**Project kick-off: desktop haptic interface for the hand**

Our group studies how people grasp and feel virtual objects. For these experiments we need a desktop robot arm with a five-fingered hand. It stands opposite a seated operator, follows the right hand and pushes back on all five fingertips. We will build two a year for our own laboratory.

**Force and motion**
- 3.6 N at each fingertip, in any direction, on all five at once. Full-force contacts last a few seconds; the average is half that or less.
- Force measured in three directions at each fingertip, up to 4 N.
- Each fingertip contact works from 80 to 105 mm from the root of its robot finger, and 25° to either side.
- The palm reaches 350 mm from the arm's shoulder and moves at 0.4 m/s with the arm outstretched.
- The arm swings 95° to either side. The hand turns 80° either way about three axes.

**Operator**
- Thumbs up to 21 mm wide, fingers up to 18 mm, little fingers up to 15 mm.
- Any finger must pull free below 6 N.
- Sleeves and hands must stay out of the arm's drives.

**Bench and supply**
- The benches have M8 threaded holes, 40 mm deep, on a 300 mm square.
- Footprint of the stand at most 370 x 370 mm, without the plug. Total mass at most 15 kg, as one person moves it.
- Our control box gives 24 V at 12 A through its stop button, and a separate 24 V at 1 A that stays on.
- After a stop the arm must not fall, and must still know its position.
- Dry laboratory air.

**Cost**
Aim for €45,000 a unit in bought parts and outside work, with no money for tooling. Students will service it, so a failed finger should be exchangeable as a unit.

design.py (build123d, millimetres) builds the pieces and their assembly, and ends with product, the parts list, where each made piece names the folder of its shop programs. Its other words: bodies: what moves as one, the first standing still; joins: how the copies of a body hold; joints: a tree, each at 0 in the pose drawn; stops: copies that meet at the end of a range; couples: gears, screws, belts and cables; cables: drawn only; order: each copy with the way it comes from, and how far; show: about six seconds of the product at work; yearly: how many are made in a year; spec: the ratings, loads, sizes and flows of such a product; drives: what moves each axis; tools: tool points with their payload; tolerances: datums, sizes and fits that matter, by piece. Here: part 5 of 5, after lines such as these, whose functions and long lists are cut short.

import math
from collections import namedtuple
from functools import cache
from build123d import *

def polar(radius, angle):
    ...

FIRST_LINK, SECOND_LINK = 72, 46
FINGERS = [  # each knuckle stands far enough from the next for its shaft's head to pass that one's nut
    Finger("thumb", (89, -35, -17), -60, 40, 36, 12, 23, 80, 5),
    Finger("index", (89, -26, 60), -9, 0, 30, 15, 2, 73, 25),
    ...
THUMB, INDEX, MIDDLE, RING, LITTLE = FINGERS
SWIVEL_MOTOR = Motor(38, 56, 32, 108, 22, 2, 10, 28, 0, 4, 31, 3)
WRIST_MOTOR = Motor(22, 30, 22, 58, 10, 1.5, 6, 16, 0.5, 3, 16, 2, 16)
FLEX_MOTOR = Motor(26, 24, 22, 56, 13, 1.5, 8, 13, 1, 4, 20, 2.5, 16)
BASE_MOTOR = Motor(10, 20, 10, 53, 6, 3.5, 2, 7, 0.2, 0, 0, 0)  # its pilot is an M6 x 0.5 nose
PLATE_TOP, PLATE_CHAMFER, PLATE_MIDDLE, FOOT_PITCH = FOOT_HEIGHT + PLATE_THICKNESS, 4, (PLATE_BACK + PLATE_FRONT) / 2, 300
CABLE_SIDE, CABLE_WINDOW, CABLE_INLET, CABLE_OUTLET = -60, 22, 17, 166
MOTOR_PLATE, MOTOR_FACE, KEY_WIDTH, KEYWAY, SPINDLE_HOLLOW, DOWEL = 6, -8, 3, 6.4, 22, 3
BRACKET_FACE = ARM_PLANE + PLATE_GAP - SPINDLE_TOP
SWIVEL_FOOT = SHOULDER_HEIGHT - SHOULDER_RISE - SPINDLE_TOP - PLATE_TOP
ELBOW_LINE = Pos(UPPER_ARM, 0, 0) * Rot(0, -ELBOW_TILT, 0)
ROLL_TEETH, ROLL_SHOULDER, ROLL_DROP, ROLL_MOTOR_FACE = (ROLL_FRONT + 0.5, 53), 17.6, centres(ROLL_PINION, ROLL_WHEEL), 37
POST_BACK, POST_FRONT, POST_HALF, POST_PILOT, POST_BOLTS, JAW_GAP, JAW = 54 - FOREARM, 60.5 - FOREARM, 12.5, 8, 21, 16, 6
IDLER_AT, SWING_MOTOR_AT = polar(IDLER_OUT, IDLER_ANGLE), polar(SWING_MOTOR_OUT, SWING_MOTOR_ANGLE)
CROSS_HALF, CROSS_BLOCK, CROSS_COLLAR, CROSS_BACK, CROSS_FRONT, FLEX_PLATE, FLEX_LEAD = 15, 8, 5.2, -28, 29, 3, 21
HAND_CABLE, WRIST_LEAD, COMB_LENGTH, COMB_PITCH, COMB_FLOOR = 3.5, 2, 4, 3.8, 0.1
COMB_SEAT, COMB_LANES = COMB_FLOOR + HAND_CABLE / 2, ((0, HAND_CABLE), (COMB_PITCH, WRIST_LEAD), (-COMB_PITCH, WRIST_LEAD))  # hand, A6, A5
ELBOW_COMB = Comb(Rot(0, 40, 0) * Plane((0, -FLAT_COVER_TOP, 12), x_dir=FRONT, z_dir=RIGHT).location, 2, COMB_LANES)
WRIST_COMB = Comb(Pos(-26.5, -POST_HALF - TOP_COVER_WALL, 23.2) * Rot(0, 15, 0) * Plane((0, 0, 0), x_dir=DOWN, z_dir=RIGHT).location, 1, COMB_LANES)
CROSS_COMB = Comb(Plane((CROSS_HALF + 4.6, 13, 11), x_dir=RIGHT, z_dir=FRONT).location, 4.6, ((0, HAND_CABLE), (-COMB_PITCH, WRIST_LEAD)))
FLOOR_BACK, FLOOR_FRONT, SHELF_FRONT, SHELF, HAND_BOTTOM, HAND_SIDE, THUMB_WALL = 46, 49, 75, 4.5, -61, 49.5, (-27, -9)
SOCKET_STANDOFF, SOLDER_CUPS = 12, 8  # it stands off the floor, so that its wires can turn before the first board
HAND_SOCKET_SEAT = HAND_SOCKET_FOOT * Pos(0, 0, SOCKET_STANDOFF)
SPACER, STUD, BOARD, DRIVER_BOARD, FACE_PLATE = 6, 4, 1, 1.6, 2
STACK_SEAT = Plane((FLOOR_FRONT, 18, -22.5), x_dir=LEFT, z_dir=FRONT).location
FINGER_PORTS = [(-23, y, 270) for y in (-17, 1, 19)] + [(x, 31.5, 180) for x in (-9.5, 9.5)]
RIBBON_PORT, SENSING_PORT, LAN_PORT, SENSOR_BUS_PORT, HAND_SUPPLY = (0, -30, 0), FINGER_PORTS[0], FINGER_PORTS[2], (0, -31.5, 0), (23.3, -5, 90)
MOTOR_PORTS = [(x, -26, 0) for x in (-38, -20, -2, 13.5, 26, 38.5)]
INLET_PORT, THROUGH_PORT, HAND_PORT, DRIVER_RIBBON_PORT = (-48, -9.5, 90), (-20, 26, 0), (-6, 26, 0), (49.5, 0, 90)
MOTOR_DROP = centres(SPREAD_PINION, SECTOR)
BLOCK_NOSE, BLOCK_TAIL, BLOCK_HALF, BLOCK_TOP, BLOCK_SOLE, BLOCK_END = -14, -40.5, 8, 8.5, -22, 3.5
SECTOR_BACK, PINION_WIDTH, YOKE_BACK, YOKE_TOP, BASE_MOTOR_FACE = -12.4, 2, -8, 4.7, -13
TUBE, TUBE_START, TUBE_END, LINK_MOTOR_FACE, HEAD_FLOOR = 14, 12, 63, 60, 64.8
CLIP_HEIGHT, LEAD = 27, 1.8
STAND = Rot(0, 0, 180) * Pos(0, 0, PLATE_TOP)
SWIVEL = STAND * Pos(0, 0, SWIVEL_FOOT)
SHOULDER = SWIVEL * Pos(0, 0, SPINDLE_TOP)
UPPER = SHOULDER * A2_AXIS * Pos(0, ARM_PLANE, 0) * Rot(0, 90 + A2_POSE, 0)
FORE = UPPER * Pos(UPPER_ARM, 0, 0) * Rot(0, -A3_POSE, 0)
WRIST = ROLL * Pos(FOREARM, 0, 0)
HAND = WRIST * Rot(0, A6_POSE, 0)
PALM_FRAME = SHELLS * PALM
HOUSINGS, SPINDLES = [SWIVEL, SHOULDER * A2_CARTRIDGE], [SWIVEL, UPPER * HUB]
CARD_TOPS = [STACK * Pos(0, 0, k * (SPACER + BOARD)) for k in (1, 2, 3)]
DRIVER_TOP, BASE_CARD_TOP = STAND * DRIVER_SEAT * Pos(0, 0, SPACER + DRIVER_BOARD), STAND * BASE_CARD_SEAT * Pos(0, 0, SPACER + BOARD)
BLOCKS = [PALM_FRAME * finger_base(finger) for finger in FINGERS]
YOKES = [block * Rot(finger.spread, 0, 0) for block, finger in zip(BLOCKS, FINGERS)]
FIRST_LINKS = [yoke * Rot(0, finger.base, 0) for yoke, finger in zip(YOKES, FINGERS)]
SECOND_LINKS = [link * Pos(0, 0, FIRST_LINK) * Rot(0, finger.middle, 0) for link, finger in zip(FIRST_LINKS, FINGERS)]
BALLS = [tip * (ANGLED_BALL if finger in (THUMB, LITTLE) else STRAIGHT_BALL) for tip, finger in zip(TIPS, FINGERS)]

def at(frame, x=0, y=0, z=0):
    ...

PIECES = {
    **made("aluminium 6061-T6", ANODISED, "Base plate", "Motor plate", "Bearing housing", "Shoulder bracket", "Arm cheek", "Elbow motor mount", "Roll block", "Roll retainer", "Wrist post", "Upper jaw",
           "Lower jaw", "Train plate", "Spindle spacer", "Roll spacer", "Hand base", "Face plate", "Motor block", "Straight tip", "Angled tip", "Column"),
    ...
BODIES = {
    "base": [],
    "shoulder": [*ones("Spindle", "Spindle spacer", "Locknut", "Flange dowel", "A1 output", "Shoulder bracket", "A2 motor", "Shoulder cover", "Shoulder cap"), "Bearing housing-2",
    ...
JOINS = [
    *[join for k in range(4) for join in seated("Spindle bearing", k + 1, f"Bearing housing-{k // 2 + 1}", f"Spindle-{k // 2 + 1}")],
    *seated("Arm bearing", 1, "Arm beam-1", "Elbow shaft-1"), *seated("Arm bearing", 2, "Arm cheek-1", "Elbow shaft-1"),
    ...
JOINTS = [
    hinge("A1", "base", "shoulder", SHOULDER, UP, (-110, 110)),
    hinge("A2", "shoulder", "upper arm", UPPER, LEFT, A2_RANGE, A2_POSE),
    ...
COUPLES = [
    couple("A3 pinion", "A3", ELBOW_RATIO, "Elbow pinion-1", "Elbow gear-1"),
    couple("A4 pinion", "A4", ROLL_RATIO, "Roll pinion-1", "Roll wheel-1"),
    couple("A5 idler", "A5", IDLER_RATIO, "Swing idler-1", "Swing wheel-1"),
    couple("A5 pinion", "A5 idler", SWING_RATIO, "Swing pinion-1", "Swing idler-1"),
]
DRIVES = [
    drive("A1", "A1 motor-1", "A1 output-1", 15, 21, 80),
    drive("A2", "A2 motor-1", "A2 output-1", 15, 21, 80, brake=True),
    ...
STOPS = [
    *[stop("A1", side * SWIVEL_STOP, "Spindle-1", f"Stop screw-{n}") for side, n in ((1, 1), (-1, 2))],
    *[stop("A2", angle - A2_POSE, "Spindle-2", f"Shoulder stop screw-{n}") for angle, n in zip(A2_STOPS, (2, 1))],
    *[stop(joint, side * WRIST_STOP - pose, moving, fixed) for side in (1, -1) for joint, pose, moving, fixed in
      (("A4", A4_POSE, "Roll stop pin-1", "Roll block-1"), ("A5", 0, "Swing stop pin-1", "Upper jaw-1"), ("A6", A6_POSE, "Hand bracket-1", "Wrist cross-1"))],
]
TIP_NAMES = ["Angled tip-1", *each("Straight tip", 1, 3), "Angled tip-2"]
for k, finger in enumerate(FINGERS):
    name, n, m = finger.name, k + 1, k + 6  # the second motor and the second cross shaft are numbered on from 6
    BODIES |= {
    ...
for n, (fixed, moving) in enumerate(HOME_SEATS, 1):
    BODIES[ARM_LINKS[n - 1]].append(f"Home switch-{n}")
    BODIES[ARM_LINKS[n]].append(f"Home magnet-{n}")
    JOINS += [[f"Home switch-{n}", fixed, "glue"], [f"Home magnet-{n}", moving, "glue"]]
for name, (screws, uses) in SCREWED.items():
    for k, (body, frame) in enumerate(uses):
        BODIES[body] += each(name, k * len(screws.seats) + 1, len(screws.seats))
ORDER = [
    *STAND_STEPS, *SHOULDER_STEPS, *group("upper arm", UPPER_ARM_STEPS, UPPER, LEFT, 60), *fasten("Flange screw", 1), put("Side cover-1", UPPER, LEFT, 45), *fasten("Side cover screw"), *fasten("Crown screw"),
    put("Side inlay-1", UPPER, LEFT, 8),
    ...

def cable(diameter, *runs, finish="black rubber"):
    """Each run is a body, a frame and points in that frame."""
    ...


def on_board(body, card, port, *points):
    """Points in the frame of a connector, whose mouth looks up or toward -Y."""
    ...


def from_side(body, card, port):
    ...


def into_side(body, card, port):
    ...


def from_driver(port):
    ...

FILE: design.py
def harness(lane, layer, port, stop=None):
    """From the driver board to the duct's mouth, three abreast in two layers. A loop rolls round the A1 spindle; a loose turn round the A2 housing and a bight in the duct give A2 its travel."""
    y, lift = 3.3 * lane, 2.7 * layer
    loop, coil, low, high = 25.3 + y, 32 + lift, lift - 7, 13.5 - lift
    wrap = [(polar(coil, a)[0], across + y, polar(coil, a)[1]) for a, across in ((-45, -19), (0, -15), (45, -12), (90, -9), (135, -6), (180, -3), (215, -1), (248, 0))]
    return [from_driver(port), ("base", STAND, (56 - y, 31, 22 + lift), (54 - y, 14, 14 + lift), (42, y, 13 + lift), (22, y, 13 + lift), (3 + lift, y, 32), (2 + lift, y, 70)),
            ("base", STAND * Rot(0, 0, CABLE_SIDE), (4 + lift, y, 142), (20 + 0.7 * lift, y, CABLE_OUTLET - 2 - 0.7 * lift), (30 + lift, y, 178), (30.3 + lift, y, 192), (30.3 + lift, y, 320), (30 + lift, y - 1, 331)),
            ("base", SHOULDER, (*polar(loop + 2, CABLE_SIDE - 28), low), (*polar(loop, CABLE_SIDE - 55), low)),
            ("shoulder", SHOULDER, (*polar(loop, CABLE_SIDE - 80 + 5 * lift), (low + high) / 2), (*polar(loop, CABLE_SIDE - 55), high), (*polar(loop, -66), high), (*polar(loop - 6, -20), high + 2)),
            ("shoulder", SHOULDER, (0.7 * y + 2, 4 + y, 17 - lift), (y - 17, 19 + y / 2, 17 - lift), (y - 20, BRACKET_FACE - 0.5, 18.5 - lift - 0.2 * y)),
            ("upper arm", UPPER, *wrap, (-6 - lift, y, -41), (-6 - lift, y, -51)),
            ("upper arm", UPPER, (8, y, -58 - lift), (38, y, -61.8 - 0.9 * lift), (100, y, -48 - lift), (140, y, -42 - lift), (160, y, -39.5 - lift))][:stop]


def abreast(lane, side, *points):
    """The points of a cable that lies to that side of the hand's cable (lane 1), or to the other (-1)."""
    return [tuple(Vector(point) + Vector(side) * lane) for point in points]


def gripped(body, frame, comb, lane):
    x, diameter = comb.lanes[lane]
    return body, frame * comb.place, *[(x, end * (COMB_LENGTH + 1) / 2, COMB_SEAT) for end in (-1, 1)]


def to_wrist(lane):
    """Crosses the elbow on its axis, flat on the far cover, and loops from the comb there to the one on the wrist."""
    return [("upper arm", UPPER, *abreast(lane, (2.5, 0.5, -2), (174, -11.5, -46), (181.5, -26.5, -42.5), (187.5, -34, -33), (192.5, -36, -20))), gripped("forearm", FORE, ELBOW_COMB, lane),
            ("forearm", FORE, *abreast(lane, (1, 1.5, -3), (19, -38, 24), (34, -43, 37))),
            ("wrist", WRIST, *abreast(lane, (-2, 1.5, -3), (-47.5, -39.5, 45), (-40.5, -24.5, 44), (-34.5, -17, 28.5))), gripped("wrist", WRIST, WRIST_COMB, lane)]


def to_cross(lane):
    """Crosses A5 on its axis, above the jaw."""
    return [*to_wrist(lane), ("wrist", WRIST, *abreast(lane, (-1, 2.5, -2), (-11.5, -17, 25), (-2, -10.5, 28.5))),
            ("cross", WRIST, *abreast(lane, (-1.5, 3, -0.5), (11, 6, 31), (18.5, 11.5, 25))), gripped("cross", WRIST, CROSS_COMB, lane)]


def into_palm(k, lane, card):
    """From behind a finger's block, through the window in the floor, to its plug on a board's upper or inner edge; the thumb's leads pass in front of the floor."""
    y, x = (0, -6, -3, 4, 10)[k], FLOOR_FRONT + card * (SPACER + BOARD) + 2
    if FINGERS[k] is THUMB:
        points = [(52 + 0.7 * lane, -30, 1.6 * lane - 30), (x - 7, -17, lane - 32), (x, -14.5 + lane / 2, -36)]
    else:
        past_edge = [(x - 4, -13.5, 14), (x, -15 + lane / 2, STACK_SEAT.position.Z + FINGER_PORTS[k][1] + 6)] if FINGER_PORTS[k][2] == 270 else [(x - 5, y + 7, 18 + lane / 2)]
        points = [(39 - lane, (y + FINGERS[k].pivot[1]) / 2, 24), (47.5, y, 16 + 1.7 * lane), *past_edge]
    return [("hand", PALM_FRAME, *points), into_side("hand", CARD_TOPS[card - 1], FINGER_PORTS[k])]


def finger_leads(k):
    """The sensor's lead and the third motor's arch behind the finger, long enough for it to curl fully."""
    name, block, thumb = FINGERS[k].name, BLOCKS[k], FINGERS[k] is THUMB
    link = (f"{name} first link", FIRST_LINKS[k])

    def down(y):
        behind = [(-22, y + 8, BLOCK_TOP + 3), (-31, y + 11.5, 2)] if thumb else [(-22, y, BLOCK_TOP + 8), (-30, y, BLOCK_TOP + 2), (-43, y + 3, BLOCK_TOP), (-49, 8 + y / 4, -2), (-49, 8 + y / 4, -20)]
        return "hand", block, *behind

    def tail(body, frame, length, z):
        if thumb:
            way = 1 if z else -1
            return [(body, frame, (6 - length, 0, z + way * 5), (9 - length, 2, z + way * 6.5)), ("hand", block, (-50, 4, -6.5), (-43, 9.5, z / 4 - 5), (-38, 11.5, z / 3 - 3))]
        if z:  # the first motor's lead leaves its encoder's side, as its tail comes close to the wrist's cover
            return [(body, frame, (6 - length, 0, z - 5), (7 - length, -0.5, z - 8), (-58, -1, -22.5), (-52, -1, -22.5))]
        return [(body, frame, (-length, 0, z), (-length - 4, 1.5, -1.5)), ("hand", block, (-length - 4, 5.5, -7), (-length - 2, 6.5, -15), (-65, 3, -20.5), (-52, 2, -22))]

    return [
        cable(LEAD, (f"{name} second link", SECOND_LINKS[k], (-TUBE / 2, 0, 22), (-18, 0, 21), (-26, 0, 11)), (*link, (-8, 1, FIRST_LINK + 17), (-14, 2, FIRST_LINK - 10), (-15, 2, 32)), down(1.5), *into_palm(k, 3, 3)),
        cable(1.2, (*link, (-1, -1.5, 13), (-4.5, -2.5, 10.6), (-8, -5, 15), (-8.4, 0, CLIP_HEIGHT - 4), (-8.4, 0, CLIP_HEIGHT + 4), (-11, -1, 49), (-19, -1, 50), (-20.5, -1, 33)), down(-1), *into_palm(k, 2, 2), finish="#3a1518 rubber"),
        cable(1.2, *tail(f"{name} yoke", YOKES[k], BASE_MOTOR.length - BASE_MOTOR_FACE, 0), *into_palm(k, 1, 2)),
        cable(1.2, *tail("hand", block, BASE_MOTOR.length + BLOCK_END - BLOCK_NOSE, -MOTOR_DROP), *into_palm(k, 0, 2)),
    ]


RIBBON_THICKNESS, ROLL_LEAD, SWING_LEAD = 0.3, ROLL_MOTOR_FACE - WRIST_MOTOR.length + 5, WRIST_MOTOR.length - JAW_GAP - 5
HAND_PLUG, SWING_ENCODER = ("hand", PALM_FRAME * HAND_SOCKET_SEAT), ("wrist", WRIST * Pos(*SWING_MOTOR_AT, SWING_LEAD) * Rot(0, 0, 30))

# Rails, all from the control box through the socket:
#   24 V 12 A  through the box's latching stop button, which so drops the brakes and stops every motor; fused on the arm driver board. It feeds three three-phase bridges
#              (A1 to A3, 1.5 A, chopped at 2.2), three H-bridges (A4 to A6, 0.58 A, chopped at 0.82), two brake outputs and the 12 V rail
#   12 V 5 A   stepped down on the arm driver board; hand cable to the finger driver board's fifteen H-bridges (chopped at 0.3 A, F3 at 0.33: 4.65 A in all)
#   24 V 1 A   taken off ahead of the stop button and fused, for logic alone: no count is lost at a stop or in a firm grasp
#   5 V        made from that on each driver board for encoders, home switches and sensor bridges; the ribbons take it to the interface boards, which make their own 3.3 V
# Each arm motor has a cable of its own from the arm driver board, with the cores of its encoder, brake and home switch.
# The hand cable carries 12 V, the logic's 24 V and the hand's LAN, and plugs into the hand's back. Each finger has three motor and encoder leads and a sensor lead.
# At power-up each arm axis creeps toward its switch at a current that just moves it. If it meets a stop first, its encoder stands still and it turns back;
# the elbow, whose switch is at the straight end, only ever seeks one way. Then each finger axis in turn creeps to its stop.
# The wrist's cables are gripped in three combs, with one axis between each grip and the next. Free length of the hand's cable, and what the axis needs at three diameters' radius:
#   A3 94 and 88, A4 105 and 96, A5 69 and 62, A6 104 and 92; the A4 motor's lead has 112 for 97
CABLES = [
    cable(4, ("base", STAND, (-38, -57, 24), (-28, -48, 24), (-35, -20, 22), (-37, 20, 28), (-37, 42, 38)), on_board("base", DRIVER_TOP, INLET_PORT, (0, 0, 24), (0, 0, 8))),
    cable(3, ("base", STAND, (-38, -63, 24), (-29, -72, 20), (-27, -92, 13), (-14, -97, 9)), into_side("base", BASE_CARD_TOP, LAN_PORT)),
    cable(3, ("base", STAND, (-38, -60, 28), (-31, -48, 30), (-40, -20, 30), (-42, 20, 34), (-40, 62, 40), (-13, 85, 29)), on_board("base", DRIVER_TOP, THROUGH_PORT, (0, 0, 13), (0, 0, 3))),
    cable(RIBBON_THICKNESS, from_side("base", BASE_CARD_TOP, RIBBON_PORT), ("base", STAND, (80, -62, 8.5), (84, -58, 8), (84, 60, 8), (80, 64, 9)), into_side("base", DRIVER_TOP, DRIVER_RIBBON_PORT), finish="grey plastic"),
    cable(3, from_driver(MOTOR_PORTS[0]), ("base", STAND, (10, 34, 24), (36, 24, 23), (38, 6, 22), (22, 0, 22), (10, 0, 38), (-6, 4, 90), (-6, 4, SWIVEL_FOOT + MOTOR_FACE - SWIVEL_MOTOR.length))),
    cable(3, *harness(-1, 0, MOTOR_PORTS[1], 5), ("shoulder", SHOULDER, (4, -1, 20), (-9, -8, 23), (-14, -34, 27.5), (-14, -70, 27), (-14, -85, 27), (-14, -91, 33.5))),
    cable(3, *harness(1, 0, MOTOR_PORTS[2], 7), ("upper arm", UPPER, (5, 2, -55), (18, 0, -49.5), (31.4, 0, -45.5))),
    cable(HAND_CABLE, *harness(0, 0, HAND_PORT), *to_cross(0), ("cross", WRIST, (21, 6.5, -12), (19.5, 14, -40)), ("hand", HAND, (21.5, 29, -42), (25, 37.5, -37.5), (32.5, 40, -32)),
          (*HAND_PLUG, (0, 0, 10), (0, 0, 7))),
    cable(3, (*HAND_PLUG, (3, 0, -SOLDER_CUPS)), ("hand", PALM_FRAME, (43, 20, -27), (47, 18.8, -27), (50.5, 15.3, -26.5), (52, 10.5, -25.5), (52.3, 0, -19), (52.3, -11, -9)), into_side("hand", CARD_TOPS[0], LAN_PORT)),
    cable(2.5, (*HAND_PLUG, (-3, 0, -SOLDER_CUPS)), ("hand", PALM_FRAME, (43, 20, -33), (47, 21.2, -33), (50.5, 24.7, -33.5), (52, 29.5, -34.5), (52, 43, -37), (57, 48, -36), (62, 51, -31)), into_side("hand", CARD_TOPS[1], HAND_SUPPLY)),
    cable(WRIST_LEAD, *harness(0, 1, MOTOR_PORTS[3]), ("upper arm", UPPER, (172, -3, -47), (198, -19.5, -47), (210.5, -34.5, -32)),
          ("forearm", FORE, (ROLL_LEAD + 3, -24, 4 - ROLL_DROP), (ROLL_LEAD, -12, -ROLL_DROP), (ROLL_LEAD, -WRIST_MOTOR.encoder / 2, -ROLL_DROP))),
    cable(WRIST_LEAD, *harness(-1, 1, MOTOR_PORTS[4]), *to_wrist(-1), ("wrist", WRIST, (-17, -19, 28.5), (-16, -24.5, 33)), (*SWING_ENCODER, (12, 0, 0), (WRIST_MOTOR.encoder / 2, 0, 0))),
    cable(WRIST_LEAD, *harness(1, 1, MOTOR_PORTS[5]), *to_cross(1), ("cross", WRIST, (20.5, 18.5, 3), (CROSS_HALF + 0.5, FLEX_LEAD, 0), (FLEX_MOTOR.can / 2, FLEX_LEAD, 0))),
    cable(RIBBON_THICKNESS, from_side("hand", CARD_TOPS[0], RIBBON_PORT), ("hand", CARD_TOPS[0], (0, -37.6, 5)), into_side("hand", CARD_TOPS[1], RIBBON_PORT), finish="grey plastic"),
    cable(2, from_side("hand", CARD_TOPS[0], SENSING_PORT), ("hand", CARD_TOPS[1], (-30, -28, -2), (-28, -35, 3), (-14, -37.4, 6), (-3, -37.6, 8.4)), into_side("hand", CARD_TOPS[2], SENSOR_BUS_PORT), finish="grey plastic"),
    cable(1.2, from_driver(MOTOR_PORTS[0]), ("base", STAND, (10, 32, 22), (36, 16, 20), (22, 5, 20), (9, 5, 38)),
          ("base", STAND * Rot(0, 0, CABLE_SIDE), (6, -6, 142), (22, -6, CABLE_OUTLET - 2), (30.5, -7, 178), (30.5, -7, 230), (30.5, -7, 305), (29.5, -8, 326)), ("base", SWIVEL, (6, -26, 39.5), (0, -20, 39))),
    cable(1.2, ("shoulder", SHOULDER, (-17, -91, 33.5), (-20, -70, 29), (-24, 0, 24), (-28, 27, 22)), ("shoulder", HOUSINGS[1], (-16, 24.5, 2), (-21, 22, 24), (-28, 11, 39), (-25, -3, 39.5), (-22.5, -12, 39.5), (-20.5, -20.5, 39.5), (-12, -22.5, 39.5), (-2, -19.5, 39))),
    cable(1.2, ("upper arm", UPPER * ELBOW_LINE, (-165, 9, 0), (-168, 13, -4), (-156, 14.6, -8), (-90, 14.6, -10), (-48, 15.2, -14.6), (-37, 15.4, -15.2), (-19, 15.4, -15.2), (-12, 15.3, -13), (-5.5, 15.6, -12))),
    cable(1.2, ("forearm", FORE, (ROLL_LEAD + 3, -WRIST_MOTOR.encoder / 2, -ROLL_DROP), (ROLL_LEAD + 6, -13, -ROLL_DROP), (10, -15, -24), (30, -18.5, -14), (42, -18.5, -12), (45.6, -20, -8), (45.3, -20.2, -1), (45.3, -18.5, 2))),
    cable(0.8, (*SWING_ENCODER, (0, WRIST_MOTOR.encoder / 2, 0), (0, 11, -2)), ("wrist", WRIST, (-39, -19, 22), (-35, -15, 15.6), (-22, -13, 15.5), (-14, -9, 15.5), (-13, -4, 15.5), (-13, -1.5, 16))),
    cable(0.8, ("cross", WRIST, (FLEX_MOTOR.can / 2, FLEX_LEAD + 1.4, 0), (16.5, FLEX_LEAD + 1.4, 0), (17.2, FLEX_LEAD + 2.8, 0), (16, CROSS_FRONT - 4, 0))),
    *[lead for k in range(len(FINGERS)) for lead in finger_leads(k)],
]


def grasp(base, middle):
    return {f"{finger.name} {axis}": angle for finger in FINGERS[1:] for axis, angle in (("F2", base), ("F3", middle))}


def spread(share):
    return {f"{finger.name} F1": share * angle for finger, angle in zip(FINGERS, (12, 8, 2, -4, -9))}


product = {
    "name": "Hand HIRO five-fingered haptic interface",
    "yearly": 2,
    "pieces": PIECES,
    "bodies": BODIES,
    "joins": JOINS,
    "joints": JOINTS,
    "stops": STOPS,
    "couples": COUPLES,
    "drives": DRIVES,
    "tools": [{"on": tip, "at": at(ball), "payload_kg": 0.37} for tip, ball in zip(TIP_NAMES, BALLS)],  # 3.6 N at each fingertip
    "tolerances": {"together": [["Fork arm", "Roll block"]]},  # the dowel holes; each arm then keeps its side
    "order": ORDER,
    "cables": CABLES,
    "show": [
        {"move": {"A1": -25, "A2": -15, "A3": -5, "A5": 20, **grasp(-12, -50), **spread(1), "thumb F2": -10, "thumb F3": -45}, "seconds": 1.5},
        {"move": {"A1": 30, "A2": 15, "A3": 35, "A4": 35, "A5": -25, "A6": 15, **grasp(25, 10), **spread(0.5), "thumb F2": 20, "thumb F3": 15}, "seconds": 2},
        {"move": {"A1": 10, "A2": -10, "A3": 10, "A4": -30, "A5": 0, "A6": -15, **grasp(5, -30), "thumb F2": 0, "thumb F3": -20}, "seconds": 1.5},
        {"move": {**dict.fromkeys(("A1", "A2", "A3", "A4", "A6", "thumb F3"), 0), **grasp(0, 0), **spread(0)}, "seconds": 1},
    ],
    "spec": {"grams": 3800 + 8000, "volts": 24, "mates": [["Base plate-1", f"holes {FOOT_PITCH}"]]},
}
